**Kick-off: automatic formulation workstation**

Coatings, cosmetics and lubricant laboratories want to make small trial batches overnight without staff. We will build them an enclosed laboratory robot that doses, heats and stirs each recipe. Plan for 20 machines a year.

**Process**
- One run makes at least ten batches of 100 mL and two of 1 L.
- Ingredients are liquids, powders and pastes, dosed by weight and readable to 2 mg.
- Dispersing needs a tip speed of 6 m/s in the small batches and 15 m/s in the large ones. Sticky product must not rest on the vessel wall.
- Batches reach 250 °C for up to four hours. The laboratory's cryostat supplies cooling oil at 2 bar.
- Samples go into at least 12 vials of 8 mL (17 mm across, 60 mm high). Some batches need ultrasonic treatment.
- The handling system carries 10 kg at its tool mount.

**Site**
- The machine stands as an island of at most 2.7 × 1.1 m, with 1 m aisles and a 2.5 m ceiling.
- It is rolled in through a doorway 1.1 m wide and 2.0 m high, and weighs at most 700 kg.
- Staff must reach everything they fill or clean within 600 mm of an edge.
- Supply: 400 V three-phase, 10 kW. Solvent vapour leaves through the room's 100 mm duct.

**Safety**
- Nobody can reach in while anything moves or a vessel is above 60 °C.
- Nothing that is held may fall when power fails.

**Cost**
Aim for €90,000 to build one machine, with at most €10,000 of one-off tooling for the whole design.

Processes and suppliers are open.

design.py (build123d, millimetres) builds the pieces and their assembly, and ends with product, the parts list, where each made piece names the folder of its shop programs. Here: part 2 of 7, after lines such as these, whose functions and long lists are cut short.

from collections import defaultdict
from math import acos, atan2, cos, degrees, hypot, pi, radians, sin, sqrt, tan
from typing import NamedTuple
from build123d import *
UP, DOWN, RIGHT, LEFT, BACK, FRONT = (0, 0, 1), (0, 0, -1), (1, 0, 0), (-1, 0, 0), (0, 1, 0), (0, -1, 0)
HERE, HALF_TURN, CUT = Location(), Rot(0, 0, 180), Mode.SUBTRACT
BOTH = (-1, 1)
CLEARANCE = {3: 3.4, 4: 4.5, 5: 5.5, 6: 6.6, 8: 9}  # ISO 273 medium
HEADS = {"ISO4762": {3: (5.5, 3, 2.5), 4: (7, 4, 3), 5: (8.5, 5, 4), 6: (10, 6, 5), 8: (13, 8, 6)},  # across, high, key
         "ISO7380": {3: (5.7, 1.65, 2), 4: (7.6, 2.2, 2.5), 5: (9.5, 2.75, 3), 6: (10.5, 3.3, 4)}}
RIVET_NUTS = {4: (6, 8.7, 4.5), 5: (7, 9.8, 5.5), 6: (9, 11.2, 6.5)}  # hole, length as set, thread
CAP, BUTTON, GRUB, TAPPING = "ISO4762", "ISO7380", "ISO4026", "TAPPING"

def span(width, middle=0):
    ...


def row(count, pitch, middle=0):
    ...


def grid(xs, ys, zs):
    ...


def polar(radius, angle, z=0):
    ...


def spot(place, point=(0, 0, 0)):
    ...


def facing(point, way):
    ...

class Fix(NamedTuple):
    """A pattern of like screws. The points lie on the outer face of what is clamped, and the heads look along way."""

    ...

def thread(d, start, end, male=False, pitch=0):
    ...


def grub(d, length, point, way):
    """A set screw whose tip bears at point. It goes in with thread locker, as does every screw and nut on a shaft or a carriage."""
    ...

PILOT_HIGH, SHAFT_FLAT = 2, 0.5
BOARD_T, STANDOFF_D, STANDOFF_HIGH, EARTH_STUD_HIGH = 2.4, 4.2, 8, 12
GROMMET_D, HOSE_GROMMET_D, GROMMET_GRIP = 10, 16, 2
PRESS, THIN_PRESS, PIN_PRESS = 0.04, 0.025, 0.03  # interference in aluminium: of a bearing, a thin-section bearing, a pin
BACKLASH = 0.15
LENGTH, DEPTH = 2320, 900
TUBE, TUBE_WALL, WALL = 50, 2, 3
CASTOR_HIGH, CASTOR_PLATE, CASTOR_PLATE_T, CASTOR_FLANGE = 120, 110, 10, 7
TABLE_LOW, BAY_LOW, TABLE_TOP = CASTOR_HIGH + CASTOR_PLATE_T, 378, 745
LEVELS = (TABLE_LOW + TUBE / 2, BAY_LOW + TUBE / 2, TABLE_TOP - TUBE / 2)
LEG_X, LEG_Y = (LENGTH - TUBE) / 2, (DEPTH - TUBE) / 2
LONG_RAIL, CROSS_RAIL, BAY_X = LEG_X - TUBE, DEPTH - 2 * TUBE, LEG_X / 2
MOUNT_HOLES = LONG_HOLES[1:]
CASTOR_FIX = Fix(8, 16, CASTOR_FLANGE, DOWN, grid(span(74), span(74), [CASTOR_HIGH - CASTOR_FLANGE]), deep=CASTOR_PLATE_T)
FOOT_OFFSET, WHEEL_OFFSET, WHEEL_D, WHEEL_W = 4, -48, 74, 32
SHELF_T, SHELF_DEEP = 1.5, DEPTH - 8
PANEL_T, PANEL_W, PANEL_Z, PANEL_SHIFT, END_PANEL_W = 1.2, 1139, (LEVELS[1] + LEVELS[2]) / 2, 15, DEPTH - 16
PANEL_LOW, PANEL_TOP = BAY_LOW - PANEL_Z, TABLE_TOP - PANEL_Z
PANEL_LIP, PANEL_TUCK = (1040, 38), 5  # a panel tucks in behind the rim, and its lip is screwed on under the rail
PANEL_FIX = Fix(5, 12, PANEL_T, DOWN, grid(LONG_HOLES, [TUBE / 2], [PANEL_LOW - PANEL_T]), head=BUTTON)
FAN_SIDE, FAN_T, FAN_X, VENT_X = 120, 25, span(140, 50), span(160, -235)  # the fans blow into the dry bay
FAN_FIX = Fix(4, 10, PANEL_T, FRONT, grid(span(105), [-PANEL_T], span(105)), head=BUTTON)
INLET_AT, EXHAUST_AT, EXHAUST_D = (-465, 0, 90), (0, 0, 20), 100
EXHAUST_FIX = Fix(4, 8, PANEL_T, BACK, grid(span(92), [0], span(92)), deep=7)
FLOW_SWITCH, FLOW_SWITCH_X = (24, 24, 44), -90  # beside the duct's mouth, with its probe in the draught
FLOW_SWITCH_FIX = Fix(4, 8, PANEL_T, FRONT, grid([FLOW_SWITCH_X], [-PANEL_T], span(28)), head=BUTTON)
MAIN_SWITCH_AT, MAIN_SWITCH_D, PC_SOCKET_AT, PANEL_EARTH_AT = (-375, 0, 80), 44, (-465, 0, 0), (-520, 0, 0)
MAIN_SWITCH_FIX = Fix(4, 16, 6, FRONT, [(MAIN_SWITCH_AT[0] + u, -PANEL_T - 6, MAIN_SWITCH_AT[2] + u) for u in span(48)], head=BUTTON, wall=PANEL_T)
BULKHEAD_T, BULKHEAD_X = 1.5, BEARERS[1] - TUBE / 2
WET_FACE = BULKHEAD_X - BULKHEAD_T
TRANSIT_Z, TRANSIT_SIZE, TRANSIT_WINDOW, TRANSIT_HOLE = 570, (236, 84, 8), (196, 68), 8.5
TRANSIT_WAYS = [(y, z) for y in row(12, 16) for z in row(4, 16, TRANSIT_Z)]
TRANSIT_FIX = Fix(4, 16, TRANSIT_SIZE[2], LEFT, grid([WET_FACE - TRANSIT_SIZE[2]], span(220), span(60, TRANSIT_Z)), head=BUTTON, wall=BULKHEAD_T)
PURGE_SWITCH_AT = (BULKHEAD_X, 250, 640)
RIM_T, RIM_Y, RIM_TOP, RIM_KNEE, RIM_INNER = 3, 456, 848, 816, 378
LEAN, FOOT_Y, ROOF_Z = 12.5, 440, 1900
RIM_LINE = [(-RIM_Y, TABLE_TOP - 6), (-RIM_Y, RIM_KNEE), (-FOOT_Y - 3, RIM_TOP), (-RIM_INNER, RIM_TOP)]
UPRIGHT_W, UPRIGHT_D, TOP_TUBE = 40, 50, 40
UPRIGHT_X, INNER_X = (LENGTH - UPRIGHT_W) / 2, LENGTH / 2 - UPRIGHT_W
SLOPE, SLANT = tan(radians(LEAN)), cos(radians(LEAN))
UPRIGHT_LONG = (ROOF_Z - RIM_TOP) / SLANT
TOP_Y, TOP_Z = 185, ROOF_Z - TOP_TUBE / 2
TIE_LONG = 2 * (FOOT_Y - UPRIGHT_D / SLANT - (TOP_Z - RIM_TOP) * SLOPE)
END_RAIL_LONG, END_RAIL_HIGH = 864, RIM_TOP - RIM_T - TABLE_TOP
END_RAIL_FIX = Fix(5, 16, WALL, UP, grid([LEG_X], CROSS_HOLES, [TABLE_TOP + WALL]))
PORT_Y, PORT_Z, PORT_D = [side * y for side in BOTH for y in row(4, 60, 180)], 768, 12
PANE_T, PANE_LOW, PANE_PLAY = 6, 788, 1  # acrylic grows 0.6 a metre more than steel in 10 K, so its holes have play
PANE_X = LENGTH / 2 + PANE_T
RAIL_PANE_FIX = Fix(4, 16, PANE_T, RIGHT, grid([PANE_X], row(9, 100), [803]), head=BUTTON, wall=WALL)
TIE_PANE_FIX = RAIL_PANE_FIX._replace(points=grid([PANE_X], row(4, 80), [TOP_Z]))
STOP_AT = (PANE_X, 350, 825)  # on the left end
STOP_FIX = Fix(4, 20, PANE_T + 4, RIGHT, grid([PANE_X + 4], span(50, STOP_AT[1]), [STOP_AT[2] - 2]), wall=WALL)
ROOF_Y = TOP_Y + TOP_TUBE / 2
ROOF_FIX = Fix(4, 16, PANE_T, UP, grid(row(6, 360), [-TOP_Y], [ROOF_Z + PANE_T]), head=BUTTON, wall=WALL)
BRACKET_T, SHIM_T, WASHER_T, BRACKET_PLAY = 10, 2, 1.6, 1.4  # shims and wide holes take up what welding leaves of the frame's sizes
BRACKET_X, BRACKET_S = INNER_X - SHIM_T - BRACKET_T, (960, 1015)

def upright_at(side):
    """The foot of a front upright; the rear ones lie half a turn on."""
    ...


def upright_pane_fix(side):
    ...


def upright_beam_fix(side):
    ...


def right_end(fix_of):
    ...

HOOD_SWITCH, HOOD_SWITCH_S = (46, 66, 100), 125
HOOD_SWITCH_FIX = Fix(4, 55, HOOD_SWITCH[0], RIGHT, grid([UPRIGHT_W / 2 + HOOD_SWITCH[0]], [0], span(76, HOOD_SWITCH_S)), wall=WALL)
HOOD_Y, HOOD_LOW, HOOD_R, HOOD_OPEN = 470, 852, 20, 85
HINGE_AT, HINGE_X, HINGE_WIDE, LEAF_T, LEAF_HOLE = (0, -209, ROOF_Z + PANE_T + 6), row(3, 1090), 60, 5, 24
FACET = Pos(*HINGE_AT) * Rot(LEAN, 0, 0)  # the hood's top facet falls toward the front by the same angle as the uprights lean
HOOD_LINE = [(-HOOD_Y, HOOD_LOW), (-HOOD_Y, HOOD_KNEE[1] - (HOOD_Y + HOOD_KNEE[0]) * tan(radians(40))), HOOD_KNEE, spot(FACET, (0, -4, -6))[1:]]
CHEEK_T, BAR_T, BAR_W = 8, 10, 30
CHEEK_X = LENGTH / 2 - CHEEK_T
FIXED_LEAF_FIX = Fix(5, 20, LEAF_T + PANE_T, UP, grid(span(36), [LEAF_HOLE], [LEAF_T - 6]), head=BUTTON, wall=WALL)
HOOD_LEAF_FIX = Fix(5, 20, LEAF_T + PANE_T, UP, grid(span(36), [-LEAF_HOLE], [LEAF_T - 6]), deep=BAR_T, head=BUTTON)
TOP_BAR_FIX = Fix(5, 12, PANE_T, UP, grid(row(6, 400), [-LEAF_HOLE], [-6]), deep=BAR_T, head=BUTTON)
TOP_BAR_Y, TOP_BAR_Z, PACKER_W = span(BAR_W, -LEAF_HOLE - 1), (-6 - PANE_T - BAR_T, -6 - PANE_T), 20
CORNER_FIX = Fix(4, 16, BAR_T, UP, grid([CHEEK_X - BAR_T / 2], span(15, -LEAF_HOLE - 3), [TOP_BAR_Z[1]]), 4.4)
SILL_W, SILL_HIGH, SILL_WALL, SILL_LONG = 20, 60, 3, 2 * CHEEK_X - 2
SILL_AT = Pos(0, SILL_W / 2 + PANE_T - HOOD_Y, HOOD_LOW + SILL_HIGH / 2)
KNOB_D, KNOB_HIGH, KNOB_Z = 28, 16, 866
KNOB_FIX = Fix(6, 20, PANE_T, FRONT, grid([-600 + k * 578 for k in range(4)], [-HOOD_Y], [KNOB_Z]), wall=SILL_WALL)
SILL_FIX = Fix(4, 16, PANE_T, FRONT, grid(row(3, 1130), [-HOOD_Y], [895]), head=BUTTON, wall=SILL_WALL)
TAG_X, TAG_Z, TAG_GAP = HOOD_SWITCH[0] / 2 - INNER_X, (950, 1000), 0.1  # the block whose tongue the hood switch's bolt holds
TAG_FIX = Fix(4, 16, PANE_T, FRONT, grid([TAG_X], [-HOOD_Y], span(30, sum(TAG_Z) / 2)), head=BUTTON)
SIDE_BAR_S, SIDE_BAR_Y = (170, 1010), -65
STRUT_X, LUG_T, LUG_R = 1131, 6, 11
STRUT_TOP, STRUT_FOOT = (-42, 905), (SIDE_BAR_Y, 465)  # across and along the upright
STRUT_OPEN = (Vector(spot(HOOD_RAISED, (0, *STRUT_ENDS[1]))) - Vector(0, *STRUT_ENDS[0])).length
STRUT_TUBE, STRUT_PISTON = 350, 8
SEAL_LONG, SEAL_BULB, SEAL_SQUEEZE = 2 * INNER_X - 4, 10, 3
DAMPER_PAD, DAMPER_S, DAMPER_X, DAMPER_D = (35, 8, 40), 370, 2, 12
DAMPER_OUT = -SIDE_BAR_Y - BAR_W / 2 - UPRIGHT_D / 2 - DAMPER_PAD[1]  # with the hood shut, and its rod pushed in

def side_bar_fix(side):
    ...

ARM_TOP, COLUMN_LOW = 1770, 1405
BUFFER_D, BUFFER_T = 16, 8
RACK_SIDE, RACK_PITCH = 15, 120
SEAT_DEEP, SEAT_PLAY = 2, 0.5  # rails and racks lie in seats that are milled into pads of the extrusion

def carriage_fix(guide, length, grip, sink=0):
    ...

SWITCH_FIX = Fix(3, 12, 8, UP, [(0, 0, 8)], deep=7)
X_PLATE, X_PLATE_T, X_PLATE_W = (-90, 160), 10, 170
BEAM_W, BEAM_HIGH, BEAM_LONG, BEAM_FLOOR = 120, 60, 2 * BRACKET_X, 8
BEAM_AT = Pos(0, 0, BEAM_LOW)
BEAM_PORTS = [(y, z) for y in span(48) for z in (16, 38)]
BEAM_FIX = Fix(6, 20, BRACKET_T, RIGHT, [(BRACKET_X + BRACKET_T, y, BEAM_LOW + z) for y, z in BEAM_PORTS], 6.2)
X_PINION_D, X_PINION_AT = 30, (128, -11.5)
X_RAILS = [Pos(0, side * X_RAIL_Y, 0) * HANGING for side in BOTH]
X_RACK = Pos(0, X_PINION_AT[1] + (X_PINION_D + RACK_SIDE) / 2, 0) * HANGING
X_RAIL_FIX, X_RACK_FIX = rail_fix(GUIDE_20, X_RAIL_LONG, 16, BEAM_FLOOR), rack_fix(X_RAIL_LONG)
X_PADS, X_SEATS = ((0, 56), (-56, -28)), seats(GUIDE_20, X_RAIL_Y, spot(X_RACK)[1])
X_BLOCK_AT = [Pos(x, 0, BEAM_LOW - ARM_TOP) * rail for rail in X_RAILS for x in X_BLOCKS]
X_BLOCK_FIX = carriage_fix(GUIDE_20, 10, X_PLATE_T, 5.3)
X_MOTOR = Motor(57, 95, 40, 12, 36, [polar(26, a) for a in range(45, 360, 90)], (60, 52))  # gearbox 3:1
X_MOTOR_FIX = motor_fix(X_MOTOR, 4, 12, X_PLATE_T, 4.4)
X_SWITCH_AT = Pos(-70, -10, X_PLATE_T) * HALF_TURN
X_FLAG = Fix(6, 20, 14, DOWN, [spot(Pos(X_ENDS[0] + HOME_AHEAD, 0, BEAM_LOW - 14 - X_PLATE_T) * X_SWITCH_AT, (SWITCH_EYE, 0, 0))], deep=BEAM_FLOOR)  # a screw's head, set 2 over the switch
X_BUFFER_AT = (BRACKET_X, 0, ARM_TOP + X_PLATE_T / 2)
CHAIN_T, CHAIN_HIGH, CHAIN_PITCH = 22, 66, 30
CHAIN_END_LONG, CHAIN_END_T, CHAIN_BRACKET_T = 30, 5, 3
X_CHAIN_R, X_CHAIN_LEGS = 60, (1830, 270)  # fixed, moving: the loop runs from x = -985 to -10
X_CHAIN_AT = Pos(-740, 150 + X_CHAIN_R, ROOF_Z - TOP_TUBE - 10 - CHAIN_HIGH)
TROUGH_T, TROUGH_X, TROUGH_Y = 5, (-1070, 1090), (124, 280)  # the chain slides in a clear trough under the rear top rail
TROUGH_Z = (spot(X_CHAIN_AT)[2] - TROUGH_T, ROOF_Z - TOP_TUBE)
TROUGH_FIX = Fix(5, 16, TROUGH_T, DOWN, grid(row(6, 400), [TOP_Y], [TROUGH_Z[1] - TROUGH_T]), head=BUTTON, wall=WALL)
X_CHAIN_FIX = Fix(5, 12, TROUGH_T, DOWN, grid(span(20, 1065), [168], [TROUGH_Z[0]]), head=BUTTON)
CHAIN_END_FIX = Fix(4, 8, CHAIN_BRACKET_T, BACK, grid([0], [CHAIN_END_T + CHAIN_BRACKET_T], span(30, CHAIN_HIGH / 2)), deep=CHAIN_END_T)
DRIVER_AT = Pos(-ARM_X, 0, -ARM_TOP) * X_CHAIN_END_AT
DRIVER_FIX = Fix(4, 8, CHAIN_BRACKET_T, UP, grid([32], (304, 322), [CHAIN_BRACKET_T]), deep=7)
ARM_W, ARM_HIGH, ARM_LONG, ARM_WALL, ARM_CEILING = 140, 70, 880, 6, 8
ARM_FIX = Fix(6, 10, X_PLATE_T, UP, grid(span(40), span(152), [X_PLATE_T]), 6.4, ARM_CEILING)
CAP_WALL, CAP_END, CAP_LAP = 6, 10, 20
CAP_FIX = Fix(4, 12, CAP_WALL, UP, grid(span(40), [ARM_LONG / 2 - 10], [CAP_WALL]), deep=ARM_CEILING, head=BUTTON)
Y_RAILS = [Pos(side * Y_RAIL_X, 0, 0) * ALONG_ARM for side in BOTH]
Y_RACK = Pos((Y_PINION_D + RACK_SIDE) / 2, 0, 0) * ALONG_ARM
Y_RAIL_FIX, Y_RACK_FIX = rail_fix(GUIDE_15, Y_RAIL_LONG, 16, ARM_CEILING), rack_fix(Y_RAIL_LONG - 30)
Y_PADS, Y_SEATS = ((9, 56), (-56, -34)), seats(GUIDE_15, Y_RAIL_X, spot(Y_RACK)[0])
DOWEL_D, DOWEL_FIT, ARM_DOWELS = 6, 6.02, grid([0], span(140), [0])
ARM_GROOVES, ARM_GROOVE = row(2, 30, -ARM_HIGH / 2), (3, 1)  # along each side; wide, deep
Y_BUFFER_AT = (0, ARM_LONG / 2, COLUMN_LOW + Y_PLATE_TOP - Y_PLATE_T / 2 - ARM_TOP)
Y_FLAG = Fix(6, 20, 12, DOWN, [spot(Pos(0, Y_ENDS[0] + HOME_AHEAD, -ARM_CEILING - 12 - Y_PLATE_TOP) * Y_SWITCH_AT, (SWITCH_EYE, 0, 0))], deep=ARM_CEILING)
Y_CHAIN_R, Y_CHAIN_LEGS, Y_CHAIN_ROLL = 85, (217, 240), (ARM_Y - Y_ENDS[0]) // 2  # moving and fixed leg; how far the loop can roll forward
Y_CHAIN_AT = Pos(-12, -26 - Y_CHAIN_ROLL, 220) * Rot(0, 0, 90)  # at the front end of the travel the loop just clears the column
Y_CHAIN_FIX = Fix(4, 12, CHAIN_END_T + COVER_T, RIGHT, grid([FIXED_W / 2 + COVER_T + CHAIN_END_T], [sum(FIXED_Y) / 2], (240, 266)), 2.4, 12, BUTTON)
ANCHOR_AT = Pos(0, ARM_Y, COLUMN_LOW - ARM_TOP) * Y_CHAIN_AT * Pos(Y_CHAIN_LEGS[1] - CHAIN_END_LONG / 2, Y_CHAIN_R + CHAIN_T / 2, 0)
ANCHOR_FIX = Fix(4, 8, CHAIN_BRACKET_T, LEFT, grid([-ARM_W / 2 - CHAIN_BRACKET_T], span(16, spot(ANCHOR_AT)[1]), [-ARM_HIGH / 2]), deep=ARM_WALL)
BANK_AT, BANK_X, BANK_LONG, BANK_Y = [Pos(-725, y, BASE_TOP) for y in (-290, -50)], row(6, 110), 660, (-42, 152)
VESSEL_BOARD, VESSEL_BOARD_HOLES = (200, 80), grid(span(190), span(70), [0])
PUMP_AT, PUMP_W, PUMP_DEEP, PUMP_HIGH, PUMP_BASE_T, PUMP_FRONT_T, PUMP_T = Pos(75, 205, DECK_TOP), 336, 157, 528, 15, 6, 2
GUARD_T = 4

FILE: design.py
GUARD_LINE = [(-62, 225), (-62, 480), (-22, PUMP_HIGH + GUARD_T), (40, PUMP_HIGH + GUARD_T)]
GUARD_FIX = Fix(4, 16, GUARD_T, UP, grid(span(260), [25], [PUMP_HIGH + GUARD_T]), head=BUTTON, wall=PUMP_T)
PUMP_HOSE_AT, PUMP_TUBE_WAYS = (0, 90, PUMP_HIGH), ((30, 195), (12, 495))  # a pump's inlet and outlet tube
GALLOWS_T, GALLOWS_TOP, GALLOWS_POST, GALLOWS_BAND, GALLOWS_BAR = 6, 747, (135, 153), (609, 653), (-229, 237)
HOSE_EYE, HOSE_EYE_AT = 14, (24, 0, 14)  # the needle head's hose slides in two eyes, and draws on a spare loop in the case
HOSE_EYES = [Plane(origin=(x, PUMP_DEEP + PUMP_T, z), x_dir=(cos(radians(a)), 0, sin(radians(a))), z_dir=FRONT).location for x, z, a in ((-223, 741, 55), (21, 643, 245))]
HOSE_EYE_FIX = Fix(4, 8, 2, UP, [(0, 0, 2)], deep=GALLOWS_T, head=BUTTON)
PUMP_INLET_AT = (PUMP_W / 2 + PUMP_T, 60, 180)  # for the solvent tubes

# Ways through the deck
BANK_WAY, PUMP_WAY = (0, 97), (0, 85)
OPEN_WAYS, WAY_D = {"reactors": (-36, -170), "generator": (640, 340), "gantry": (1085, 340), "stop": (-1085, -340), "coolant": (-290, 8)}, 36
DECK_WAYS = {**OPEN_WAYS, "pumps": spot(PUMP_AT, PUMP_WAY)[:2], **{f"bank {k + 1}": spot(at, BANK_WAY)[:2] for k, at in enumerate(BANK_AT)}}

# Service bay
BAY_FLOOR = BAY_LOW + TUBE
TRAY_T, TRAY_X, TRAY_W, TRAY_LIP = 1.2, (10 - LENGTH / 2, WET_FACE - 4), CROSS_RAIL - 2, 25  # 27 L
ELECTRICS_AT, MOUNT_T, MOUNT_X = Pos(BAY_X, 0, BAY_FLOOR), 2, (BULKHEAD_X + 3 - BAY_X, LONG_RAIL / 2 - 2)
MOUNT_FIX = Fix(5, 12, MOUNT_T, UP, grid(MOUNT_HOLES, span(2 * LEG_Y), [MOUNT_T]), head=BUTTON)
SUPPLIES = {"Drive supply": ([(-60, y) for y in row(3, 195, 125)], (280, 180, 64)), "Logic supply": ([(-100, -240)], (200, 100, 40)),  # places, size
            "Axis supply": ([(-95, -358)], (215, 115, 50)), "Mains filter": ([(420, 300)], (120, 60, 50))}
DIN_AT, DIN_LONG = [Pos(320, y, MOUNT_T) for y in (150, -30)], 420
DIN_FIX = Fix(4, 10, 1, UP, grid(span(DIN_LONG - 20), [0], [1]), head=BUTTON, wall=MOUNT_T)
PLATE_EARTH_AT = (170, 300, MOUNT_T)
DIN_UNITS = {"Breaker": (0, [140], 72), "Contactor": (0, [70, 20], 45), "Safety relay": (0, [-25], 22.5), "Terminals": (0, [-115], 125),  # rail, places, width
             "Fuse block": (1, row(3, 127), 125)}
FUSE_WAYS = row(8, 14, -1)  # along a fuse block, one load to a way: the stirrers take the first ones and the vessel boards the last
AXIS_BOARD, AXIS_BOARD_HOLES = (200, 140), grid(span(190), span(130), [0])
AXIS_NAMES = ("X", "Y", "Z", "TURN")
AXIS_PLUGS = {"supply": (-84, 60), "bus": (8, -63), "BRAKE": (36, -62), "LOCK": (52, -62), "tools": (70, -62), "tools sensor": (68, 62), "GUARD": (42, -8), "SONIC": (60, -8),
              **{name: (-91, 39 - 28 * k) for k, name in enumerate(AXIS_NAMES)}, **{f"{name} encoder": (92, 51 - 28 * k) for k, name in enumerate(AXIS_NAMES)},
              **{f"{name} home": (4 + 16 * k, 62) for k, name in enumerate(AXIS_NAMES)}}
BAY_BOARDS = {"Axis board": ([Pos(200, -200, STANDOFF_HIGH)], AXIS_BOARD_HOLES), "Vessel board": ([Pos(420, y, STANDOFF_HIGH) for y in row(3, 100, -250)], VESSEL_BOARD_HOLES)}


def supply_fix(size):
    return Fix(4, 8, MOUNT_T, DOWN, grid(span(size[0] - 40), [0], [0]))


# Features


def block(xs, ys, zs, r=0, mode=Mode.ADD):
    with BuildSketch(Plane.XY.offset(min(zs))) as outline:
        with Locations((sum(xs) / 2, sum(ys) / 2)):
            Rectangle(abs(xs[1] - xs[0]), abs(ys[1] - ys[0]))
        if r:
            fillet(outline.vertices(), r)
    extrude(outline.sketch, abs(zs[1] - zs[0]), dir=UP, mode=mode)


def prism(plane, corners, along, mode=Mode.ADD):
    """An outline of (u, v) or (u, v, radius) corners, extruded between two distances from the plane."""
    with BuildSketch(plane.offset(along[0])) as outline:
        Polygon(*[c[:2] for c in corners], align=None)
        for u, v, r in (c for c in corners if len(c) > 2 and c[2]):
            fillet(outline.vertices().sort_by_distance((u, v, 0))[0], r)
    extrude(outline.sketch, along[1] - along[0], dir=plane.z_dir, mode=mode)


def oblong(us, vs, r=0):
    return [(us[0], vs[0], r), (us[1], vs[0], r), (us[1], vs[1], r), (us[0], vs[1], r)]


def beside(line, distance):
    """The line that runs at that distance on the right of another."""
    points = [Vector(*p) for p in line]
    normals = [Vector((b - a).Y, -(b - a).X).normalized() for a, b in zip(points, points[1:])]
    pairs = zip(points, normals[:1] + normals, normals + normals[-1:])
    return [tuple(p + (m + n) * (distance / (1 + m.dot(n))))[:2] for p, m, n in pairs]


def folded(plane, line, t, r, along):
    """Sheet of thickness t on the right of a line, bent to the inside radius r at each corner."""
    turns = [(b[0] - a[0]) * (c[1] - b[1]) < (b[1] - a[1]) * (c[0] - b[0]) for a, b, c in zip(line, line[1:], line[2:])]
    near = [(*p, q) for p, q in zip(line, [0, *(r + t * right for right in turns), 0])]
    far = [(*p, q) for p, q in zip(beside(line, t), [0, *(r + t * (not right) for right in turns), 0])]
    prism(plane, near + far[::-1], along)


def turned(*profile, mode=Mode.ADD):
    """A body of revolution about z, from (diameter, z) corners."""
    with BuildSketch(Plane.XZ) as half:
        Polygon(*[(d / 2, z) for d, z in profile], align=None)
    revolve(half.sketch, Axis.Z, mode=mode)


def stub(d, points, way, length, mode=Mode.ADD):
    with Locations(*[facing(p, way) for p in points]):
        Cylinder(d / 2, length, align=(Align.CENTER, Align.CENTER, Align.MIN), mode=mode)


def drill(d, points, way, depth):
    """Holes whose mouths look along way."""
    stub(d, points, tuple(-v for v in way), depth, CUT)


def slots(d, slide, points, depth):
    """Slots along y, sunk from points on a top face."""
    with BuildSketch(Plane.XY.offset(points[0][2])) as outline:
        with Locations(*[p[:2] for p in points]):
            SlotCenterToCenter(slide, d, rotation=90)
    extrude(outline.sketch, depth, dir=DOWN, mode=CUT)


def lead_in(d, points, way, size=0.5):
    with Locations(*[facing(p, way) for p in points]):
        Cone(d / 2, d / 2 + size, size, align=(Align.CENTER, Align.CENTER, Align.MAX), mode=CUT)


def hexagon(across, zs, mode=Mode.ADD):
    prism(Plane.XY, [polar(across / sqrt(3), a)[:2] for a in range(0, 360, 60)], zs, mode)


def hollow_bar(plane, w, h, wall, along):
    """Rectangular hollow section to EN 10219."""
    prism(plane, oblong(span(w), span(h), wall + 1), along)
    prism(plane, oblong(span(w - 2 * wall), span(h - 2 * wall), 1), along, CUT)


def flat_bore(d, zs):
    """The bore for a motor's shaft with its flat."""
    with BuildSketch(Plane.XY.offset(zs[0])) as bore:
        Circle(d / 2)
        with Locations((d - SHAFT_FLAT, 0)):
            Rectangle(d, d, mode=CUT)
    extrude(bore.sketch, zs[1] - zs[0], dir=UP, mode=CUT)


def involute_teeth(module, teeth, zs):
    """Cuts the gaps of a 20 degree spur gear to ISO 53; one gap lies on +x."""
    pitch = module * teeth / 2
    base, root, past = pitch * cos(radians(20)), pitch - 1.25 * module, pitch + 1.1 * module
    involute = lambda r: tan(acos(min(base / r, 1))) - acos(min(base / r, 1))
    half = lambda r: degrees((pi * module + BACKLASH * 2) / (4 * pitch) + involute(r) - involute(pitch))
    flanks = [[polar(r, side * half(r))[:2] for r in (root, pitch, past)] for side in BOTH]
    with BuildSketch() as gap:
        with BuildLine():
            for flank in flanks:
                ThreePointArc(*flank)
            for end in (0, 2):
                Line(flanks[0][end], flanks[1][end])
        make_face()
    with BuildSketch(Plane.XY.offset(zs[0])) as gaps:
        with PolarLocations(0, teeth):
            add(gap.sketch)
    extrude(gaps.sketch, zs[1] - zs[0], dir=UP, mode=CUT)


# Standard parts and bought units that several groups share


def make_screw(head, d, length):
    with BuildPart() as screw:
        if head == GRUB:
            turned((0, 0), (d, 0), (d, 0.12 * d - length), (0.76 * d, -length), (0, -length))
            hexagon(d / 2, (-0.5 * d, 0), CUT)
        else:
            across, high, key = (5.5, 2.4, 2) if head == TAPPING else HEADS[head][d]
            crown = [(across, 0.9 * high), (across - 0.2 * high, high)] if head == CAP else [(across, 0.2 * high), (0.85 * across, 0.6 * high), (0.5 * across, high)]
            turned((0, -length), (0.76 * d, -length), (d, 0.12 * d - length), (d, 0), (across, 0), *crown, (0, high))
            hexagon(key, (0.4 * high, high), CUT)
    return screw.part


def make_ring(bore, outside, high):
    """Washers, bushes, standoffs, bearing rings, lip seals, coils and coil springs."""
    with BuildPart() as ring:
        turned((bore, 0), (outside, 0), (outside, high), (bore, high))
    return ring.part


def make_nut(d, across, high):
    with BuildPart() as nut:
        hexagon(across, (0, high))
        drill(d, [(0, 0, high)], UP, high)
    return nut.part


def make_rivet_nut(d):
    """As set, flush with the wall; its small head and its fold are left out"""
    hole, long, threaded = RIVET_NUTS[d]
    with BuildPart() as nut:
        turned((hole - 1.3, 0), (hole, 0), (hole, -long), (d, -long), (d, threaded - long), (hole - 1.3, threaded - long))
    return nut.part


def rivet_nut_thread(d):
    _, long, threaded = RIVET_NUTS[d]
    return [thread(d, (0, 0, threaded - long), (0, 0, -long))]


def make_earth_stud():
    """With its ring lug and lock nut."""
    with BuildPart() as stud:
        turned((0, 0), (6.5, 0), (6.5, 1), (10, 1), (10, 3), (5, 3), (5, EARTH_STUD_HIGH), (0, EARTH_STUD_HIGH))
        hexagon(8, (3, 8))
    return stud.part


def make_grommet(hole):
    bore, flange, back = hole - 3, hole + 2.6, -GROMMET_GRIP
    with BuildPart() as grommet:
        turned((bore, 1.5), (hole + 1, 1.5), (flange, 0), (hole, 0), (hole, back), (flange, back), (hole + 1, back - 1.5), (bore, back - 1.5))
    return grommet.part


def make_dowel(d, length):
    with BuildPart() as dowel:
        turned((0, 0), (d - 1, 0), (d, 0.8), (d, length - 0.8), (d - 1, length), (0, length))
    return dowel.part


def motor_face(motor, fix):
    stub(motor.pilot, [(0, 0, 0)], UP, PILOT_HIGH)
    drill(motor.shaft + 0.1, [(0, 0, PILOT_HIGH)], UP, PILOT_HIGH + 12)
    fix.tap()


def make_motor(motor, fix=None):
    """The stator with its end caps and encoder; behind a gearbox it starts at the gearbox's far end."""
    top, half, corner = -motor.gearbox[1] if motor.gearbox else 0, motor.side / 2, motor.side / 16
    outline = [p for a, b in ((1, 1), (-1, 1), (-1, -1), (1, -1)) for p in [(a * half, b * (half - corner)), (a * (half - corner), b * half)][::a * b]]
    with BuildPart() as case:
        prism(Plane.XY, outline, (top - 0.8 * motor.length, top))
        stub(0.9 * motor.side, [(0, 0, top)], DOWN, motor.length)  # encoder
        if motor.gearbox:
            drill(0.6 * motor.side + 0.2, [(0, 0, top)], UP, 0.7 * motor.length)
        else:
            motor_face(motor, fix)
    return case.part


def make_motor_shaft(motor):
    with BuildPart() as shaft:
        turned((0, -11.9), (motor.shaft, -11.9), (motor.shaft, motor.reach - 0.5), (motor.shaft - 1, motor.reach), (0, motor.reach))
        block((motor.shaft / 2 - SHAFT_FLAT, motor.shaft), span(motor.shaft), (PILOT_HIGH + 1, motor.reach), mode=CUT)
    return shaft.part


def make_gearbox(motor, fix):
    with BuildPart() as case:
        stub(motor.gearbox[0], [(0, 0, 0)], DOWN, motor.gearbox[1])
        motor_face(motor, fix)
        drill(motor.shaft + 0.1, [(0, 0, 0)], UP, motor.gearbox[1])
        drill(0.7 * motor.gearbox[0] + 0.2, [(0, 0, -11.8)], UP, 18.3)
    return case.part


def make_planet_carrier(motor):
    """A gearbox's output shaft; the sun wheel runs in its carrier."""
    with BuildPart() as carrier:
        add(make_motor_shaft(motor))
        stub(0.7 * motor.gearbox[0], [(0, 0, -11.9)], DOWN, 18.1)
        drill(motor.shaft + 0.1, [(0, 0, -30)], DOWN, 14)
    return carrier.part


def make_rotor(motor):
    """The rotor of a geared motor, with the input shaft that carries the sun wheel."""
    top = -motor.gearbox[1]
    with BuildPart() as rotor:
        stub(motor.shaft, [(0, 0, -16.1)], DOWN, motor.gearbox[1] - 15)
        stub(0.6 * motor.side, [(0, 0, top - 0.1)], DOWN, 0.7 * motor.length - 0.2)
    return rotor.part


def make_board(size, holes):
    with BuildPart() as board:
        block(span(size[0]), span(size[1]), (0, BOARD_T), 2)
        drill(3.2, [(x, y, BOARD_T) for x, y, _ in holes], UP, BOARD_T)
    return board.part


# Table


def make_leg():
    with BuildPart() as leg:
        hollow_bar(Plane.XY, TUBE, TUBE, TUBE_WALL, (0, TABLE_TOP - TABLE_LOW))
    return leg.part


def rail_holes(above, below=()):
    rows = ((UP, above), (DOWN, [x + PANEL_SHIFT for x in below]))
    return [Fix(5, 0, 0, way, grid(xs, [0], [way[2] * TUBE / 2]), wall=TUBE_WALL) for way, xs in rows if xs]


def make_rail(length, above, below=()):
    with BuildPart() as rail:
        hollow_bar(Plane.YZ, TUBE, TUBE, TUBE_WALL, span(length))
        for holes in rail_holes(above, below):
            holes.tap()
    return rail.part


def make_castor_plate():
    with BuildPart() as plate:
        block(span(CASTOR_PLATE), span(CASTOR_PLATE), (0, CASTOR_PLATE_T), 5)
        CASTOR_FIX.at(Pos(0, 0, -CASTOR_HIGH)).tap()
    return plate.part


def castor_stem(mode):
    block(span(14, FOOT_OFFSET), span(14), (22, 96), mode=mode)


def make_castor_body():
    with BuildPart() as body:
        stub(80, [(0, 0, 92)], UP, 23)
        block(span(95), span(95), (CASTOR_HIGH - CASTOR_FLANGE, CASTOR_HIGH), 8)
        prism(Plane.XZ, [(FOOT_OFFSET, 22), (FOOT_OFFSET, 98), (-44, 98, 12), (WHEEL_OFFSET - 20, 46, 10), (WHEEL_OFFSET - 12, 22, 8)], span(WHEEL_W + 18))
        stub(84, [(FOOT_OFFSET, 0, 22)], UP, 72)
        stub(WHEEL_D + 4, [(WHEEL_OFFSET, -WHEEL_W / 2 - 1, WHEEL_D / 2)], BACK, WHEEL_W + 2, CUT)
        stub(WHEEL_D / 6, [(WHEEL_OFFSET, -WHEEL_W / 2 - 11, WHEEL_D / 2)], BACK, WHEEL_W + 22)  # axle
        block((FOOT_OFFSET - 30, FOOT_OFFSET + 30), span(100), (68, 88), mode=CUT)  # window of the adjuster
        castor_stem(CUT)
        CASTOR_FIX.clear()
    return body.part


def make_castor_wheel():
    with BuildPart() as wheel:
        stub(WHEEL_D, [(WHEEL_OFFSET, -WHEEL_W / 2, WHEEL_D / 2)], BACK, WHEEL_W)
        fillet(wheel.edges().filter_by(GeomType.CIRCLE), 4)
        drill(WHEEL_D / 6, [(WHEEL_OFFSET, -WHEEL_W / 2, WHEEL_D / 2)], FRONT, WHEEL_W)
    return wheel.part


def make_castor_adjuster():
    with BuildPart() as adjuster:
        with BuildSketch(Plane.XY.offset(68)) as star:
            with Locations((FOOT_OFFSET, 0)):
                Ellipse(28, 40)
                with Locations(*grid(span(40), span(66), [0])):
                    Circle(7, mode=CUT)
        extrude(star.sketch, 20)
        castor_stem(CUT)
    return adjuster.part


def make_castor_foot():
    with BuildPart() as foot:
        stub(80, [(FOOT_OFFSET, 0, 0)], UP, 22)
        fillet(foot.edges().sort_by(Axis.Z)[0], 5)
        block((-60, WHEEL_OFFSET + WHEEL_D / 2 + 1), span(WHEEL_W + 2), (0, 22), mode=CUT)
        castor_stem(Mode.ADD)
    return foot.part


def make_shelf():
    with BuildPart() as shelf:
        block(span(LENGTH - 8), span(SHELF_DEEP), (0, SHELF_T))
        for x, y, _ in grid(row(3, LEG_X), span(2 * LEG_Y), [0]):
            block(span(TUBE + 2, x), span(TUBE + 2, y), (0, SHELF_T), 2, CUT)
    return shelf.part


def make_bulkhead():
    with BuildPart() as sheet:
        block((WET_FACE, BULKHEAD_X), span(DEPTH - 1), (BAY_LOW, TABLE_TOP))
        for _, y, z in grid([0], span(2 * LEG_Y), LEVELS[1:]):
            block((WET_FACE, BULKHEAD_X), span(TUBE + 0.6, y), span(TUBE + 0.6, z), mode=CUT)
        prism(Plane.YZ, oblong(span(TRANSIT_WINDOW[0]), span(TRANSIT_WINDOW[1], TRANSIT_Z), 4), (WET_FACE, BULKHEAD_X), CUT)
        TRANSIT_FIX.tap()
        drill(12.3, [PURGE_SWITCH_AT], RIGHT, BULKHEAD_T)
    return sheet.part


def make_transit():
    wide, high, thick = TRANSIT_SIZE
    with BuildPart() as transit:
        prism(Plane.YZ, oblong(span(wide), span(high, TRANSIT_Z), 6), (WET_FACE - thick, WET_FACE))
        drill(TRANSIT_HOLE, [(WET_FACE, y, z) for y, z in TRANSIT_WAYS], RIGHT, thick)
        TRANSIT_FIX.clear()
    return transit.part


def make_purge_switch():
    """It compares the air round its case with that at the end of its stem."""
    with BuildPart() as switch:
        turned((3, -12), (12, -12), (12, 0), (50, 0), (50, 26), (46, 30), (0, 30), (0, 4), (3, 4))
    return switch.part


def panel_sheet():
    prism(Plane.XZ, oblong(span(PANEL_W), (PANEL_LOW + PANEL_T, PANEL_TOP + PANEL_TUCK), 2), (0, PANEL_T))
    folded(Plane.YZ, [(0, 0), (0, PANEL_LOW), (PANEL_LIP[1], PANEL_LOW)], PANEL_T, PANEL_T, span(PANEL_LIP[0]))
    PANEL_FIX.clear()


def make_panel():
    with BuildPart() as panel:
        panel_sheet()
    return panel.part


def make_end_panel():
    with BuildPart() as panel:
        prism(Plane.XZ, oblong(span(END_PANEL_W), (PANEL_LOW, PANEL_TOP - 6), 2), (0, PANEL_T))
    return panel.part


def make_fan_panel():
    with BuildPart() as panel:
        panel_sheet()
        with BuildSketch(Plane.XZ) as vents:
            with Locations(*[(x, z) for x in (*FAN_X, *VENT_X) for z in row(8, 12)]):
                SlotOverall(90, 7)
        extrude(vents.sketch, PANEL_T, mode=CUT)
        FAN_FIX.at(*[Pos(x, 0, 0) for x in FAN_X]).clear()
        for d, point in ((20.3, INLET_AT), (MAIN_SWITCH_D + 1, MAIN_SWITCH_AT), (12.3, PC_SOCKET_AT)):
            drill(d, [point], BACK, PANEL_T)
        MAIN_SWITCH_FIX.tap()
    return panel.part


def make_exhaust_panel():
    with BuildPart() as panel:
        panel_sheet()
        drill(EXHAUST_D - 2, [EXHAUST_AT], BACK, PANEL_T)
        EXHAUST_FIX.at(Pos(*EXHAUST_AT)).clear()
        FLOW_SWITCH_FIX.at(Pos(*EXHAUST_AT)).clear()
    return panel.part


def make_exhaust_collar():
    with BuildPart() as collar:
        stub(150, [(0, -PANEL_T, 0)], FRONT, 3)
        stub(EXHAUST_D, [(0, -PANEL_T, 0)], FRONT, 30)
        stub(9, EXHAUST_FIX.under(PANEL_T), FRONT, EXHAUST_FIX.deep)  # captive nuts
        drill(EXHAUST_D - 2, [(0, 0, 0)], BACK, 40)
        EXHAUST_FIX.tap()
    return collar.part


def make_flow_switch():
    wide, deep, high = FLOW_SWITCH
    with BuildPart() as switch:
        block(span(wide, FLOW_SWITCH_X), (0, deep), span(high), 3)
        stub(6, [(FLOW_SWITCH_X, 8, 0)], RIGHT, -FLOW_SWITCH_X)
        FLOW_SWITCH_FIX.tap()
    return switch.part


def make_fan():
    with BuildPart() as fan:
        prism(Plane.XZ, oblong(span(FAN_SIDE), span(FAN_SIDE), 5), (-FAN_T, 0))
        drill(FAN_SIDE - 4, [(0, 0, 0)], FRONT, FAN_T)
        stub(44, [(0, 0, 0)], BACK, FAN_T)
        block(span(FAN_SIDE - 2), (0, 3), span(6))
        FAN_FIX.tap()
    return fan.part


def make_main_switch():
    x, _, z = MAIN_SWITCH_AT
    with BuildPart() as switch:
        prism(Plane.XZ, oblong(span(66, x), span(66, z), 5), (PANEL_T, PANEL_T + MAIN_SWITCH_FIX.grip))
        stub(MAIN_SWITCH_D, [(x, -PANEL_T, z)], BACK, 60)
        MAIN_SWITCH_FIX.clear()
    return switch.part


def make_main_switch_handle():
    (x, _, z), face = MAIN_SWITCH_AT, PANEL_T + MAIN_SWITCH_FIX.grip
    with BuildPart() as handle:
        stub(46, [(x, -face, z)], FRONT, 8)
        prism(Plane.XZ, oblong(span(12, x), span(44, z), 4), (face, face + 22))
    return handle.part


def make_gland():
    with BuildPart() as gland:
        turned((13, -10), (20, -10), (20, 0), (27, 0), (27, 16), (19, 24), (13, 24))
    return gland.part


# Upper frame


def make_rim():
    with BuildPart() as rim:
        folded(Plane.YZ, RIM_LINE, RIM_T, RIM_T + 1, span(LENGTH))
    return rim.part


def make_end_rail(ports):
    with BuildPart() as rail:
        middle = Plane(origin=(UPRIGHT_X, 0, TABLE_TOP + END_RAIL_HIGH / 2), x_dir=UP, z_dir=BACK)
        hollow_bar(middle, END_RAIL_HIGH, UPRIGHT_W, WALL, span(END_RAIL_LONG))
        END_RAIL_FIX.clear()
        drill(11, END_RAIL_FIX.under(WALL - END_RAIL_HIGH), UP, WALL)  # for the key
        RAIL_PANE_FIX.tap()
        if ports:
            drill(PORT_D, grid([LENGTH / 2], PORT_Y, [PORT_Z]), RIGHT, WALL)
            drill(PORT_D + 1, grid([INNER_X], PORT_Y, [PORT_Z]), LEFT, WALL)
        else:
            STOP_FIX.tap()
            drill(7, [(LENGTH / 2, *STOP_AT[1:])], RIGHT, UPRIGHT_W)
    return rail.part


def make_port():
    with BuildPart() as port:
        turned((6, -UPRIGHT_W - 4), (PORT_D - 2, -UPRIGHT_W - 4), (PORT_D - 2, -8), (PORT_D, -8), (PORT_D, 0), (20, 0), (20, 8), (15, 8), (15, 14), (6, 14))
    return port.part


def make_upright(side):
    rise = UPRIGHT_D * SLOPE
    with BuildPart() as upright:
        hollow_bar(Plane.XY, UPRIGHT_W, UPRIGHT_D, WALL, (-rise, UPRIGHT_LONG + rise))
        for end, keep in ((0, Keep.TOP), (UPRIGHT_LONG, Keep.BOTTOM)):
            split(bisect_by=Plane(origin=(0, 0, end), z_dir=(0, -SLOPE, 1)), keep=keep)
        upright_pane_fix(side).tap()
        upright_beam_fix(side).tap()
        drill(DAMPER_D + 1, [(side * DAMPER_X, -UPRIGHT_D / 2, DAMPER_S)], FRONT, WALL)
        if side < 0:
            HOOD_SWITCH_FIX.tap()
    return upright.part

def make_top_rail():
    with BuildPart() as rail:
        hollow_bar(Plane.YZ, TOP_TUBE, TOP_TUBE, WALL, span(2 * INNER_X))
        for fix in (ROOF_FIX, FIXED_LEAF_FIX.at(*[Pos(x, *HINGE_AT[1:]) for x in HINGE_X])):
            fix.inside(Pos(0, -TOP_Y, TOP_Z)).tap()
        TROUGH_FIX.inside(HALF_TURN * Pos(0, -TOP_Y, TOP_Z)).tap()
    return rail.part


def make_top_tie():
    with BuildPart() as tie:
        hollow_bar(Plane.XZ, TOP_TUBE, TOP_TUBE, WALL, span(TIE_LONG + TOP_TUBE))
        for side in BOTH:
            split(bisect_by=Plane(origin=(0, side * TIE_LONG / 2, 0), z_dir=(0, side, SLOPE)), keep=Keep.BOTTOM)
        TIE_PANE_FIX.inside(Pos(UPRIGHT_X, 0, TOP_Z)).tap()
    return tie.part


def make_strut_lug():
    root = -STRUT_TOP[0] - UPRIGHT_D / 2
    with BuildPart() as lug:
        prism(Plane.YZ, [(root, -1.5 * LUG_R), (root, 1.5 * LUG_R), (-LUG_R, LUG_R, 8), (-LUG_R, -LUG_R, 8)], span(LUG_T))
        drill(6, [(LUG_T / 2, 0, 0)], RIGHT, LUG_T)
    return lug.part


def make_damper_pad():
    """Its outer face lies on z = 0, with the damper on the origin."""
    wide, thick, long = DAMPER_PAD
    with BuildPart() as pad:
        block((DAMPER_D / 2 + 3 - wide, DAMPER_D / 2 + 3), span(long), (-thick, 0), 3)
        drill(DAMPER_D, [(0, 0, 0)], UP, thick)
    return pad.part


def make_damper():
    with BuildPart() as damper:
        turned((0, -42), (DAMPER_D, -42), (DAMPER_D, DAMPER_OUT - 6), (3, DAMPER_OUT - 6), (3, DAMPER_OUT - 5), (DAMPER_D, DAMPER_OUT - 5), (DAMPER_D, DAMPER_OUT), (0, DAMPER_OUT))
    return damper.part


def hinge_notches(place, ys, zs):
    for x in HINGE_X:
        prism(Plane(place), oblong(span(HINGE_WIDE + 2 * PANE_PLAY + 1, x), ys, 2), zs, CUT)


def make_roof():
    with BuildPart() as roof:
        block(span(LENGTH), span(2 * ROOF_Y), (ROOF_Z, ROOF_Z + PANE_T), 2)
        for turn in (HERE, HALF_TURN):
            ROOF_FIX.at(turn).clear(PANE_PLAY)
            hinge_notches(turn * Pos(*HINGE_AT), (0, LEAF_HOLE + PACKER_W / 2 + PANE_PLAY), (-6 - PANE_T, -6))
    return roof.part


def make_hinge_packer():
    with BuildPart() as packer:
        block(span(HINGE_WIDE), span(PACKER_W, LEAF_HOLE), (-6 - PANE_T, -6), 2)
        drill(CLEARANCE[5], FIXED_LEAF_FIX.under(LEAF_T), UP, PANE_T)
    return packer.part


def make_end_pane(stop):
    half = [(FOOT_Y, PANE_LOW, 5), (FOOT_Y, RIM_TOP), (FOOT_Y - (ROOF_Z - RIM_TOP) * SLOPE, ROOF_Z, 5)]
    with BuildPart() as pane:
        prism(Plane.YZ, half + [(-y, *rest) for y, *rest in half[::-1]], (LENGTH / 2, PANE_X))
        for fix in (RAIL_PANE_FIX, TIE_PANE_FIX, *right_end(upright_pane_fix)):
            fix.clear(PANE_PLAY)
        if stop:
            STOP_FIX.clear(PANE_PLAY)
            drill(7, [STOP_AT], RIGHT, PANE_T)
    return pane.part


def make_stop_box():
    x, y, z = STOP_AT
    with BuildPart() as box:
        prism(Plane.YZ, oblong(span(68, y), span(68, z), 6), (x, x + 46))
        STOP_FIX.clear()
        drill(8, STOP_FIX.under(-42), RIGHT, 42)
    return box.part


def make_stop_button():
    with BuildPart() as button:
        stub(24, [(STOP_AT[0] + 46, *STOP_AT[1:])], RIGHT, 12)
        stub(40, [(STOP_AT[0] + 58, *STOP_AT[1:])], RIGHT, 12)
        fillet(button.edges().sort_by(Axis.X)[-1], 7)
    return button.part


def lock_tongue(place, play=0, mode=Mode.ADD):
    """The hood's tongue in the frame of the upright, or with play the slot for it."""
    face = 4 - HOOD_SWITCH[1] / 2
    prism(Plane(place), oblong(span(18 + play, UPRIGHT_W / 2 + HOOD_SWITCH[0] / 2), (face - 3, face + 16 + play / 4)), span(5 + play, HOOD_SWITCH_S), mode)


def make_hood_switch():
    with BuildPart() as switch:
        prism(Plane.YZ, oblong(span(HOOD_SWITCH[1], 4), span(HOOD_SWITCH[2], HOOD_SWITCH_S), 8), (UPRIGHT_W / 2, UPRIGHT_W / 2 + HOOD_SWITCH[0]))
        stub(20, [(UPRIGHT_W / 2 + HOOD_SWITCH[0] / 2, HOOD_SWITCH[1] / 2, HOOD_SWITCH_S)], BACK, 20)  # plug
        lock_tongue(HERE, 9, CUT)
        HOOD_SWITCH_FIX.clear()
    return switch.part


def make_hood_tag():
    facing_switch = lambda z: (spot(upright_at(-1))[1] + (z - RIM_TOP) * SLOPE + (4 - HOOD_SWITCH[1] / 2 - TAG_GAP) / SLANT, z, 3)
    with BuildPart() as tag:
        prism(Plane.YZ, [(PANE_T - HOOD_Y, TAG_Z[0]), *map(facing_switch, TAG_Z), (PANE_T - HOOD_Y, TAG_Z[1])], span(26, TAG_X))
        lock_tongue(upright_at(-1))
        TAG_FIX.tap()
    return tag.part


def make_hood_seal():
    """Its foot sticks on the rim; y = 0 is the sill's face with the hood shut."""
    front, back = -SEAL_SQUEEZE, SEAL_BULB - SEAL_SQUEEZE
    with BuildPart() as seal:
        prism(Plane.YZ, [(6, 0), (20, 0), (20, 3), (back, 9), (back, 20, 4), (front, 20, 4), (front, 6, 3), (6, 3)], span(SEAL_LONG))
    return seal.part


# Hoods


def make_hood_pane():
    with BuildPart() as pane:
        folded(Plane.YZ, HOOD_LINE, PANE_T, HOOD_R, span(LENGTH))
        for fix in (KNOB_FIX, SILL_FIX, TAG_FIX, TOP_BAR_FIX.at(FACET)):
            drill(CLEARANCE[fix.d] + PANE_PLAY, fix.under(-1), fix.way, fix.grip + 2)
        hinge_notches(FACET, (-LEAF_HOLE - PACKER_W / 2 - PANE_PLAY, 0), (-7 - PANE_T, -5))
    return pane.part


def make_hood_cheek():
    low, knee, shoulder, top = beside(HOOD_LINE, PANE_T)
    on_upright = lambda z: (-FOOT_Y + (z - RIM_TOP) * SLOPE, z)
    with BuildPart() as cheek:
        prism(Plane.YZ, [low, (*knee, HOOD_R), (*shoulder, HOOD_R), top, on_upright(top[1] - 6), on_upright(HOOD_LOW)], (CHEEK_X, LENGTH / 2))
        side_bar_fix(1).at(upright_at(1)).clear()
    return cheek.part


def make_hood_top_bar():
    with BuildPart() as bar:
        block(span(2 * CHEEK_X), TOP_BAR_Y, TOP_BAR_Z)
        TOP_BAR_FIX.tap()
        HOOD_LEAF_FIX.at(*[Pos(x, 0, 0) for x in HINGE_X]).tap()
        CORNER_FIX.at(HERE, Pos(BAR_T - 2 * CHEEK_X, 0, 0)).clear()
    return bar.part


def make_hood_side_bar():
    """Its head is cranked toward the hinge, and ends under the top bar."""
    outer, (front, rear), (low, crank) = CHEEK_X - UPRIGHT_X, span(BAR_W, SIDE_BAR_Y), SIDE_BAR_S
    from_facet = upright_at(1).inverse() * FACET
    corner = CORNER_FIX.at(from_facet)
    head_front, head_rear = [spot(from_facet, (0, y, TOP_BAR_Z[0]))[1:] for y in TOP_BAR_Y]
    with BuildPart() as bar:
        prism(Plane.YZ, [(front, low, 3), (rear, low, 3), (rear, crank - 40, 40), (head_rear[0], crank, 20), head_rear, head_front, (front, crank - 10, 40)], (outer - BAR_T, outer))
        side_bar_fix(1).tap()
        drill(corner.d, corner.points, corner.way, BAR_T + corner.thread_depth)
        drill(6, [(outer, *STRUT_FOOT)], RIGHT, BAR_T)
    return bar.part


def make_hood_sill():
    with BuildPart() as sill:
        hollow_bar(Plane.YZ, SILL_W, SILL_HIGH, SILL_WALL, span(SILL_LONG))
        for fix in (KNOB_FIX, SILL_FIX):
            fix.inside(SILL_AT).tap()
    return sill.part


def make_knob():
    with BuildPart() as knob:
        turned((0, -KNOB_FIX.length), (6, -KNOB_FIX.length), (6, 0), (16, 0), (16, 4), (KNOB_D, 7), (KNOB_D, KNOB_HIGH - 3), (KNOB_D - 6, KNOB_HIGH), (0, KNOB_HIGH))
    return knob.part


def make_hinge_leaf(fixed):
    side = 1 if fixed else -1
    with BuildPart() as leaf:
        block(span(HINGE_WIDE), (side * 6.5, side * 34), (-6, LEAF_T - 6), 2)
        for x0, x1 in [(-HINGE_WIDE / 2, -15.1), (15.1, HINGE_WIDE / 2)] if fixed else [(-15, 15)]:
            stub(10, [(x0, 0, 0)], RIGHT, x1 - x0)
            block((x0, x1), (side * 1, side * 9), (-4.8, LEAF_T - 6))
        stub(5 if fixed else 5.1, [(-HINGE_WIDE / 2, 0, 0)], RIGHT, HINGE_WIDE, Mode.ADD if fixed else CUT)
        (FIXED_LEAF_FIX if fixed else HOOD_LEAF_FIX).clear()
    return leaf.part


def make_strut_tube():
    with BuildPart() as tube:
        turned((0, 0), (9, 0), (9, 22), (18, 25), (18, STRUT_TUBE), (0, STRUT_TUBE))
        stub(16, [(-4.8, 0, 0)], RIGHT, 15.6)
        drill(8.1, [(11, 0, 0)], RIGHT, 16)
        drill(15, [(0, 0, STRUT_TUBE - 10)], UP, STRUT_TUBE - 45)
        drill(8.1, [(0, 0, STRUT_TUBE)], UP, 10)
    return tube.part


def make_strut_rod():
    piston = STRUT_TUBE - 10 - STRUT_OPEN
    with BuildPart() as rod:
        turned((0, 0), (8, 0), (8, piston), (14.9, piston), (14.9, piston - STRUT_PISTON), (0, piston - STRUT_PISTON))
        stub(16, [(-4.8, 0, 0)], RIGHT, 9.6)
        drill(8.1, [(5, 0, 0)], RIGHT, 10)
    return rod.part


def make_strut_latch():
    """A locking tube on the rod; with the hood fully open its free end catches on the edge of the strut's tube."""
    end = STRUT_TUBE - STRUT_OPEN + 1
    with BuildPart() as latch:
        turned((8, -28), (21, -28), (21, end), (19, end), (19, -34), (8, -34))
    return latch.part


def make_shoulder_screw(shoulder):
    with BuildPart() as screw:
        turned((0, -9), (6, -9), (6, 0), (8, 0), (8, shoulder), (13, shoulder), (13, shoulder + 5.5), (0, shoulder + 5.5))
        hexagon(4, (shoulder + 2, shoulder + 5.5), CUT)
    return screw.part


# Guides, racks and chains


def make_guide_rail(guide, length, fix):
    w, h = guide.wide / 2, guide.high
    half = [(w, 0), (w, 0.35 * h), (0.75 * w, 0.5 * h), (0.75 * w, 0.65 * h), (w, 0.8 * h), (w, h)]
    with BuildPart() as rail:
        prism(Plane.YZ, half + [(-y, z) for y, z in half[::-1]], span(length))
        drill(CLEARANCE[guide.screw], fix.points, UP, h)
        drill(HEADS[CAP][guide.screw][0] + 0.6, fix.points, UP, guide.sink)
    return rail.part


def make_guide_block(guide):
    w, h = guide.wide / 2, guide.high
    half = [(w + 0.05, 0), (w + 0.05, 0.35 * h), (0.75 * w + 0.05, 0.5 * h), (0.75 * w + 0.05, 0.65 * h), (w + 0.05, 0.8 * h), (w + 0.05, h + 0.05)]
    with BuildPart() as carriage:
        block(span(guide.long), span(guide.across), (guide.gap, guide.total), 1)
        prism(Plane.YZ, half + [(-y, z) for y, z in half[::-1]], span(guide.long), CUT)
        carriage_fix(guide, 0, 0).tap()
    return carriage.part


def make_rack(length, fix):
    """Drawn up to its pitch line."""
    with BuildPart() as rack:
        block(span(length), span(RACK_SIDE), (0, RACK_SIDE))
        fix.clear()
    return rack.part


def pinion_fix(motor):
    return grub(4, 5, (motor.shaft / 2 - SHAFT_FLAT, 0, motor.reach - 19), RIGHT)


def make_pinion(motor, d):
    """Drawn to its pitch circle, where it sits on the motor's shaft."""
    top = motor.reach + 1
    with BuildPart() as pinion:
        turned((motor.shaft, top - 25), (d - 5, top - 25), (d - 5, top - 14), (d - 0.1, top - 14), (d - 0.1, top), (motor.shaft, top))
        drill(4, [(d / 2, 0, motor.reach - 19)], RIGHT, d / 2)
    return pinion.part


def energy_chain(r, legs):
    """A chain on edge, its loop about the origin."""
    with BuildSketch() as band:
        Circle(r + CHAIN_T / 2)
        Circle(r - CHAIN_T / 2, mode=CUT)
        Rectangle(2 * r, 4 * r, align=(Align.MIN, Align.CENTER), mode=CUT)
        for side, length in zip(BOTH, legs):
            with Locations((length / 2, side * r)):
                Rectangle(length, CHAIN_T)
    turns = round(pi * r / CHAIN_PITCH)
    links = [Pos(x, side * r) for side, length in zip(BOTH, legs) for x in row(length // CHAIN_PITCH, CHAIN_PITCH, length / 2)]
    links += [Rot(0, 0, (k + 0.5) * 180 / turns) * Pos(0, r) for k in range(turns)]
    with BuildSketch() as bars:
        with Locations(*[link * Pos(0, y) for link in links for y in span(CHAIN_T - 6)]):
            Rectangle(13, 2.5)
    extrude(bars.sketch, CHAIN_HIGH, dir=UP)
    for z in (0, CHAIN_HIGH - 9):
        extrude(band.sketch.moved(Pos(0, 0, z)), 9, dir=UP)


def make_x_chain():
    end = X_CHAIN_FIX.inside(X_CHAIN_AT)
    (x0, y, _), (x1, _, _) = end.points
    with BuildPart() as chain:
        energy_chain(X_CHAIN_R, X_CHAIN_LEGS)
        block((x0 - 8, x1 + 8), (CHAIN_T / 2 - X_CHAIN_R, y + 7), (0, CHAIN_HIGH))  # end bracket
        end.tap()
    return chain.part


def make_chain_end():
    """The end link's bracket, on the chain's outer face."""
    with BuildPart() as end:
        block(span(CHAIN_END_LONG), (0, CHAIN_END_T), (0, CHAIN_HIGH))
        CHAIN_END_FIX.tap()
    return end.part


def make_trough():
    (wall, lip), (low, top) = TROUGH_Y, TROUGH_Z
    with BuildPart() as trough:
        folded(Plane.YZ, [(lip, low), (wall, low), (wall, top), (TOP_Y + 15, top)], TROUGH_T, 10, TROUGH_X)
        TROUGH_FIX.clear(PANE_PLAY)
        drill(12, [(x, y, low) for x, y, _ in TROUGH_FIX.points], DOWN, TROUGH_T)  # for the key
        X_CHAIN_FIX.clear()
    return trough.part


def make_chain_driver():
    x, y, z = spot(DRIVER_AT, (0, CHAIN_END_T, CHAIN_HIGH - 8))
    with BuildPart() as driver:
        folded(Plane.YZ, [(y + 44, 0), (y, 0), (y, z)], CHAIN_BRACKET_T, CHAIN_BRACKET_T, span(CHAIN_END_LONG, x))
        DRIVER_FIX.clear()
        CHAIN_END_FIX.at(DRIVER_AT).clear()
    return driver.part


def make_chain_anchor():
    x, y, low = spot(ANCHOR_AT, (0, CHAIN_END_T, 8))
    step = low + CHAIN_HIGH + 2
    with BuildPart() as anchor:
        folded(Plane.XZ, [(-ARM_W / 2, -ARM_HIGH / 2 + 10), (-ARM_W / 2, step), (x, step), (x, low)], CHAIN_BRACKET_T, CHAIN_BRACKET_T, span(CHAIN_END_LONG, -y))
        ANCHOR_FIX.clear()
        CHAIN_END_FIX.at(ANCHOR_AT).clear()
    return anchor.part


def make_y_chain():
    end = Y_CHAIN_FIX.inside(Y_CHAIN_AT)
    with BuildPart() as chain:
        energy_chain(Y_CHAIN_R, (Y_CHAIN_LEGS[0], Y_CHAIN_LEGS[1] + Y_CHAIN_ROLL))  # the fixed leg is drawn at its longest
        stub(9, end.points, end.way, CHAIN_T + 1, CUT)  # for the key
    return chain.part


def make_y_chain_bracket():
    """The moving end's bracket, on the column."""
    (x, y, _), low = Y_CHAIN_FIX.points[0], spot(Y_CHAIN_AT)[2]
    with BuildPart() as bracket:
        block((x - CHAIN_END_T, x), span(CHAIN_END_LONG, y - 7), (low, low + CHAIN_HIGH))
        Y_CHAIN_FIX.clear()
    return bracket.part


def make_y_chain_end():
    """The fixed end's bracket, which reaches round the link."""
    with BuildPart() as end:
        block(span(CHAIN_END_LONG), (-CHAIN_T - 3, CHAIN_END_T), (-3, CHAIN_HIGH + 3))
        block(span(CHAIN_END_LONG), (-CHAIN_T - 0.2, 0), (-0.2, CHAIN_HIGH + 0.2), mode=CUT)
        CHAIN_END_FIX.tap()
    return end.part


def make_buffer():
    with BuildPart() as buffer:
        turned((0, -7), (5, -7), (5, 0), (BUFFER_D, 0), (BUFFER_D - 2, BUFFER_T), (0, BUFFER_T))
    return buffer.part


def make_home_switch():
    with BuildPart() as switch:
        block((-6, 22), span(8), (0, SWITCH_FIX.grip), 1)
        SWITCH_FIX.clear()
    return switch.part


# X and Y axes


def make_beam():
    with BuildPart() as beam:
        prism(Plane.YZ, oblong(span(BEAM_W), (0, BEAM_HIGH), 4), span(BEAM_LONG))
        with BuildSketch(Plane.YZ) as voids:
            for y0, y1 in ((-BEAM_W / 2 + 4, -26), (-22, 22), (26, BEAM_W / 2 - 4)):
                Polygon(*[c[:2] for c in oblong((y0, y1), (BEAM_FLOOR, BEAM_HIGH - 4))], align=None)
            with Locations(*BEAM_PORTS):
                Circle(6, mode=CUT)
            fillet(voids.vertices(), 1)
            with Locations(*BEAM_PORTS):
                Circle(2.5)
        extrude(voids.sketch, BEAM_LONG / 2, both=True, mode=CUT)
        for ys in X_PADS:
            block(span(BEAM_LONG), ys, (-SEAT_DEEP, 0))
        for ys in X_SEATS:
            block(span(BEAM_LONG), ys, (-SEAT_DEEP, 0), mode=CUT)
        for turn in (HERE, HALF_TURN):
            BEAM_FIX.at(turn).inside(BEAM_AT).tap()
        X_RAIL_FIX.at(*X_RAILS).tap()
        X_RACK_FIX.at(X_RACK).tap()
        X_FLAG.inside(BEAM_AT).tap()
    return beam.part


def make_beam_bracket():
    low, top = ARM_TOP - 8, ROOF_Z - TOP_TUBE - 2
    half = [(FOOT_Y - 6 - (z - RIM_TOP) * SLOPE, z, 5) for z in (low, top)]
    with BuildPart() as bracket:
        prism(Plane.YZ, half + [(-y, z, r) for y, z, r in half[::-1]], (BRACKET_X, BRACKET_X + BRACKET_T))
        BEAM_FIX.clear()
        for fix in right_end(upright_beam_fix):
            fix.clear(BRACKET_PLAY)
        drill(5, [X_BUFFER_AT], LEFT, BRACKET_T)
    return bracket.part


def make_beam_shim():
    """It slips over the screws from the front; its thickness is chosen at fitting."""
    with BuildPart() as shim:
        prism(Plane.YZ, oblong((-20, 12), (BRACKET_S[0] - 11, BRACKET_S[1] + 11), 2), span(SHIM_T))
        for s in BRACKET_S:
            prism(Plane.YZ, oblong((-4, 20), span(8, s), 3), span(SHIM_T), CUT)
    return shim.part


def make_x_plate():
    motor = Pos(*X_PINION_AT)
    with BuildPart() as plate:
        block(X_PLATE, span(X_PLATE_W), (0, X_PLATE_T), 6)
        for fix in (X_BLOCK_FIX.at(*X_BLOCK_AT), ARM_FIX, X_MOTOR_FIX.at(motor)):
            fix.clear()
        drill(X_MOTOR.pilot + 0.1, [spot(motor)], DOWN, X_PLATE_T)
        drill(DOWEL_D - PIN_PRESS, ARM_DOWELS, DOWN, X_PLATE_T)
        SWITCH_FIX._replace(deep=X_PLATE_T).at(X_SWITCH_AT).tap()
    return plate.part


def make_arm():
    w, inside = ARM_W / 2, ARM_W / 2 - ARM_WALL
    half = [(w, 0, 4), (w, -ARM_HIGH, 1), (inside, -ARM_HIGH, 1), (inside, -ARM_CEILING, 3)]
    with BuildPart() as arm:
        prism(Plane.XZ, half + [(-x, z, r) for x, z, r in half[::-1]], span(ARM_LONG))
        for x, _, z in grid(span(ARM_W), [0], ARM_GROOVES):
            block(span(2 * ARM_GROOVE[1], x), span(ARM_LONG), span(ARM_GROOVE[0], z), mode=CUT)
        for xs in Y_PADS:
            block(xs, span(ARM_LONG), (-ARM_CEILING - SEAT_DEEP, -ARM_CEILING))
        for xs in Y_SEATS:
            block(xs, span(ARM_LONG), (-ARM_CEILING - SEAT_DEEP, -ARM_CEILING), mode=CUT)
        for fix in (ARM_FIX, CAP_FIX.at(HERE, HALF_TURN), Y_RAIL_FIX.at(*Y_RAILS), Y_RACK_FIX.at(Y_RACK), Y_FLAG, DRIVER_FIX, ANCHOR_FIX):
            fix.tap()
        drill(DOWEL_FIT, ARM_DOWELS, UP, ARM_CEILING)
    return arm.part


def make_arm_cap():
    end = ARM_LONG / 2
    with BuildPart() as cap:
        prism(Plane.XZ, oblong(span(ARM_W + 2 * CAP_WALL), (-ARM_HIGH - CAP_WALL, CAP_WALL), 6), (-end - CAP_END, CAP_LAP - end))
        prism(Plane.XZ, [(-ARM_W / 2 - 0.2, 0, 3.5), (ARM_W / 2 + 0.2, 0, 3.5), (ARM_W / 2 + 0.2, -ARM_HIGH - 3, 3.5), (-ARM_W / 2 - 0.2, -ARM_HIGH - 3, 3.5)], (-end, CAP_LAP - end), CUT)
        block(span(64), (end - CAP_LAP, end), (-ARM_HIGH - CAP_WALL, -ARM_HIGH), mode=CUT)  # the Y motor runs in here
        CAP_FIX.clear()
        drill(5, [Y_BUFFER_AT], FRONT, 8)
    return cap.part
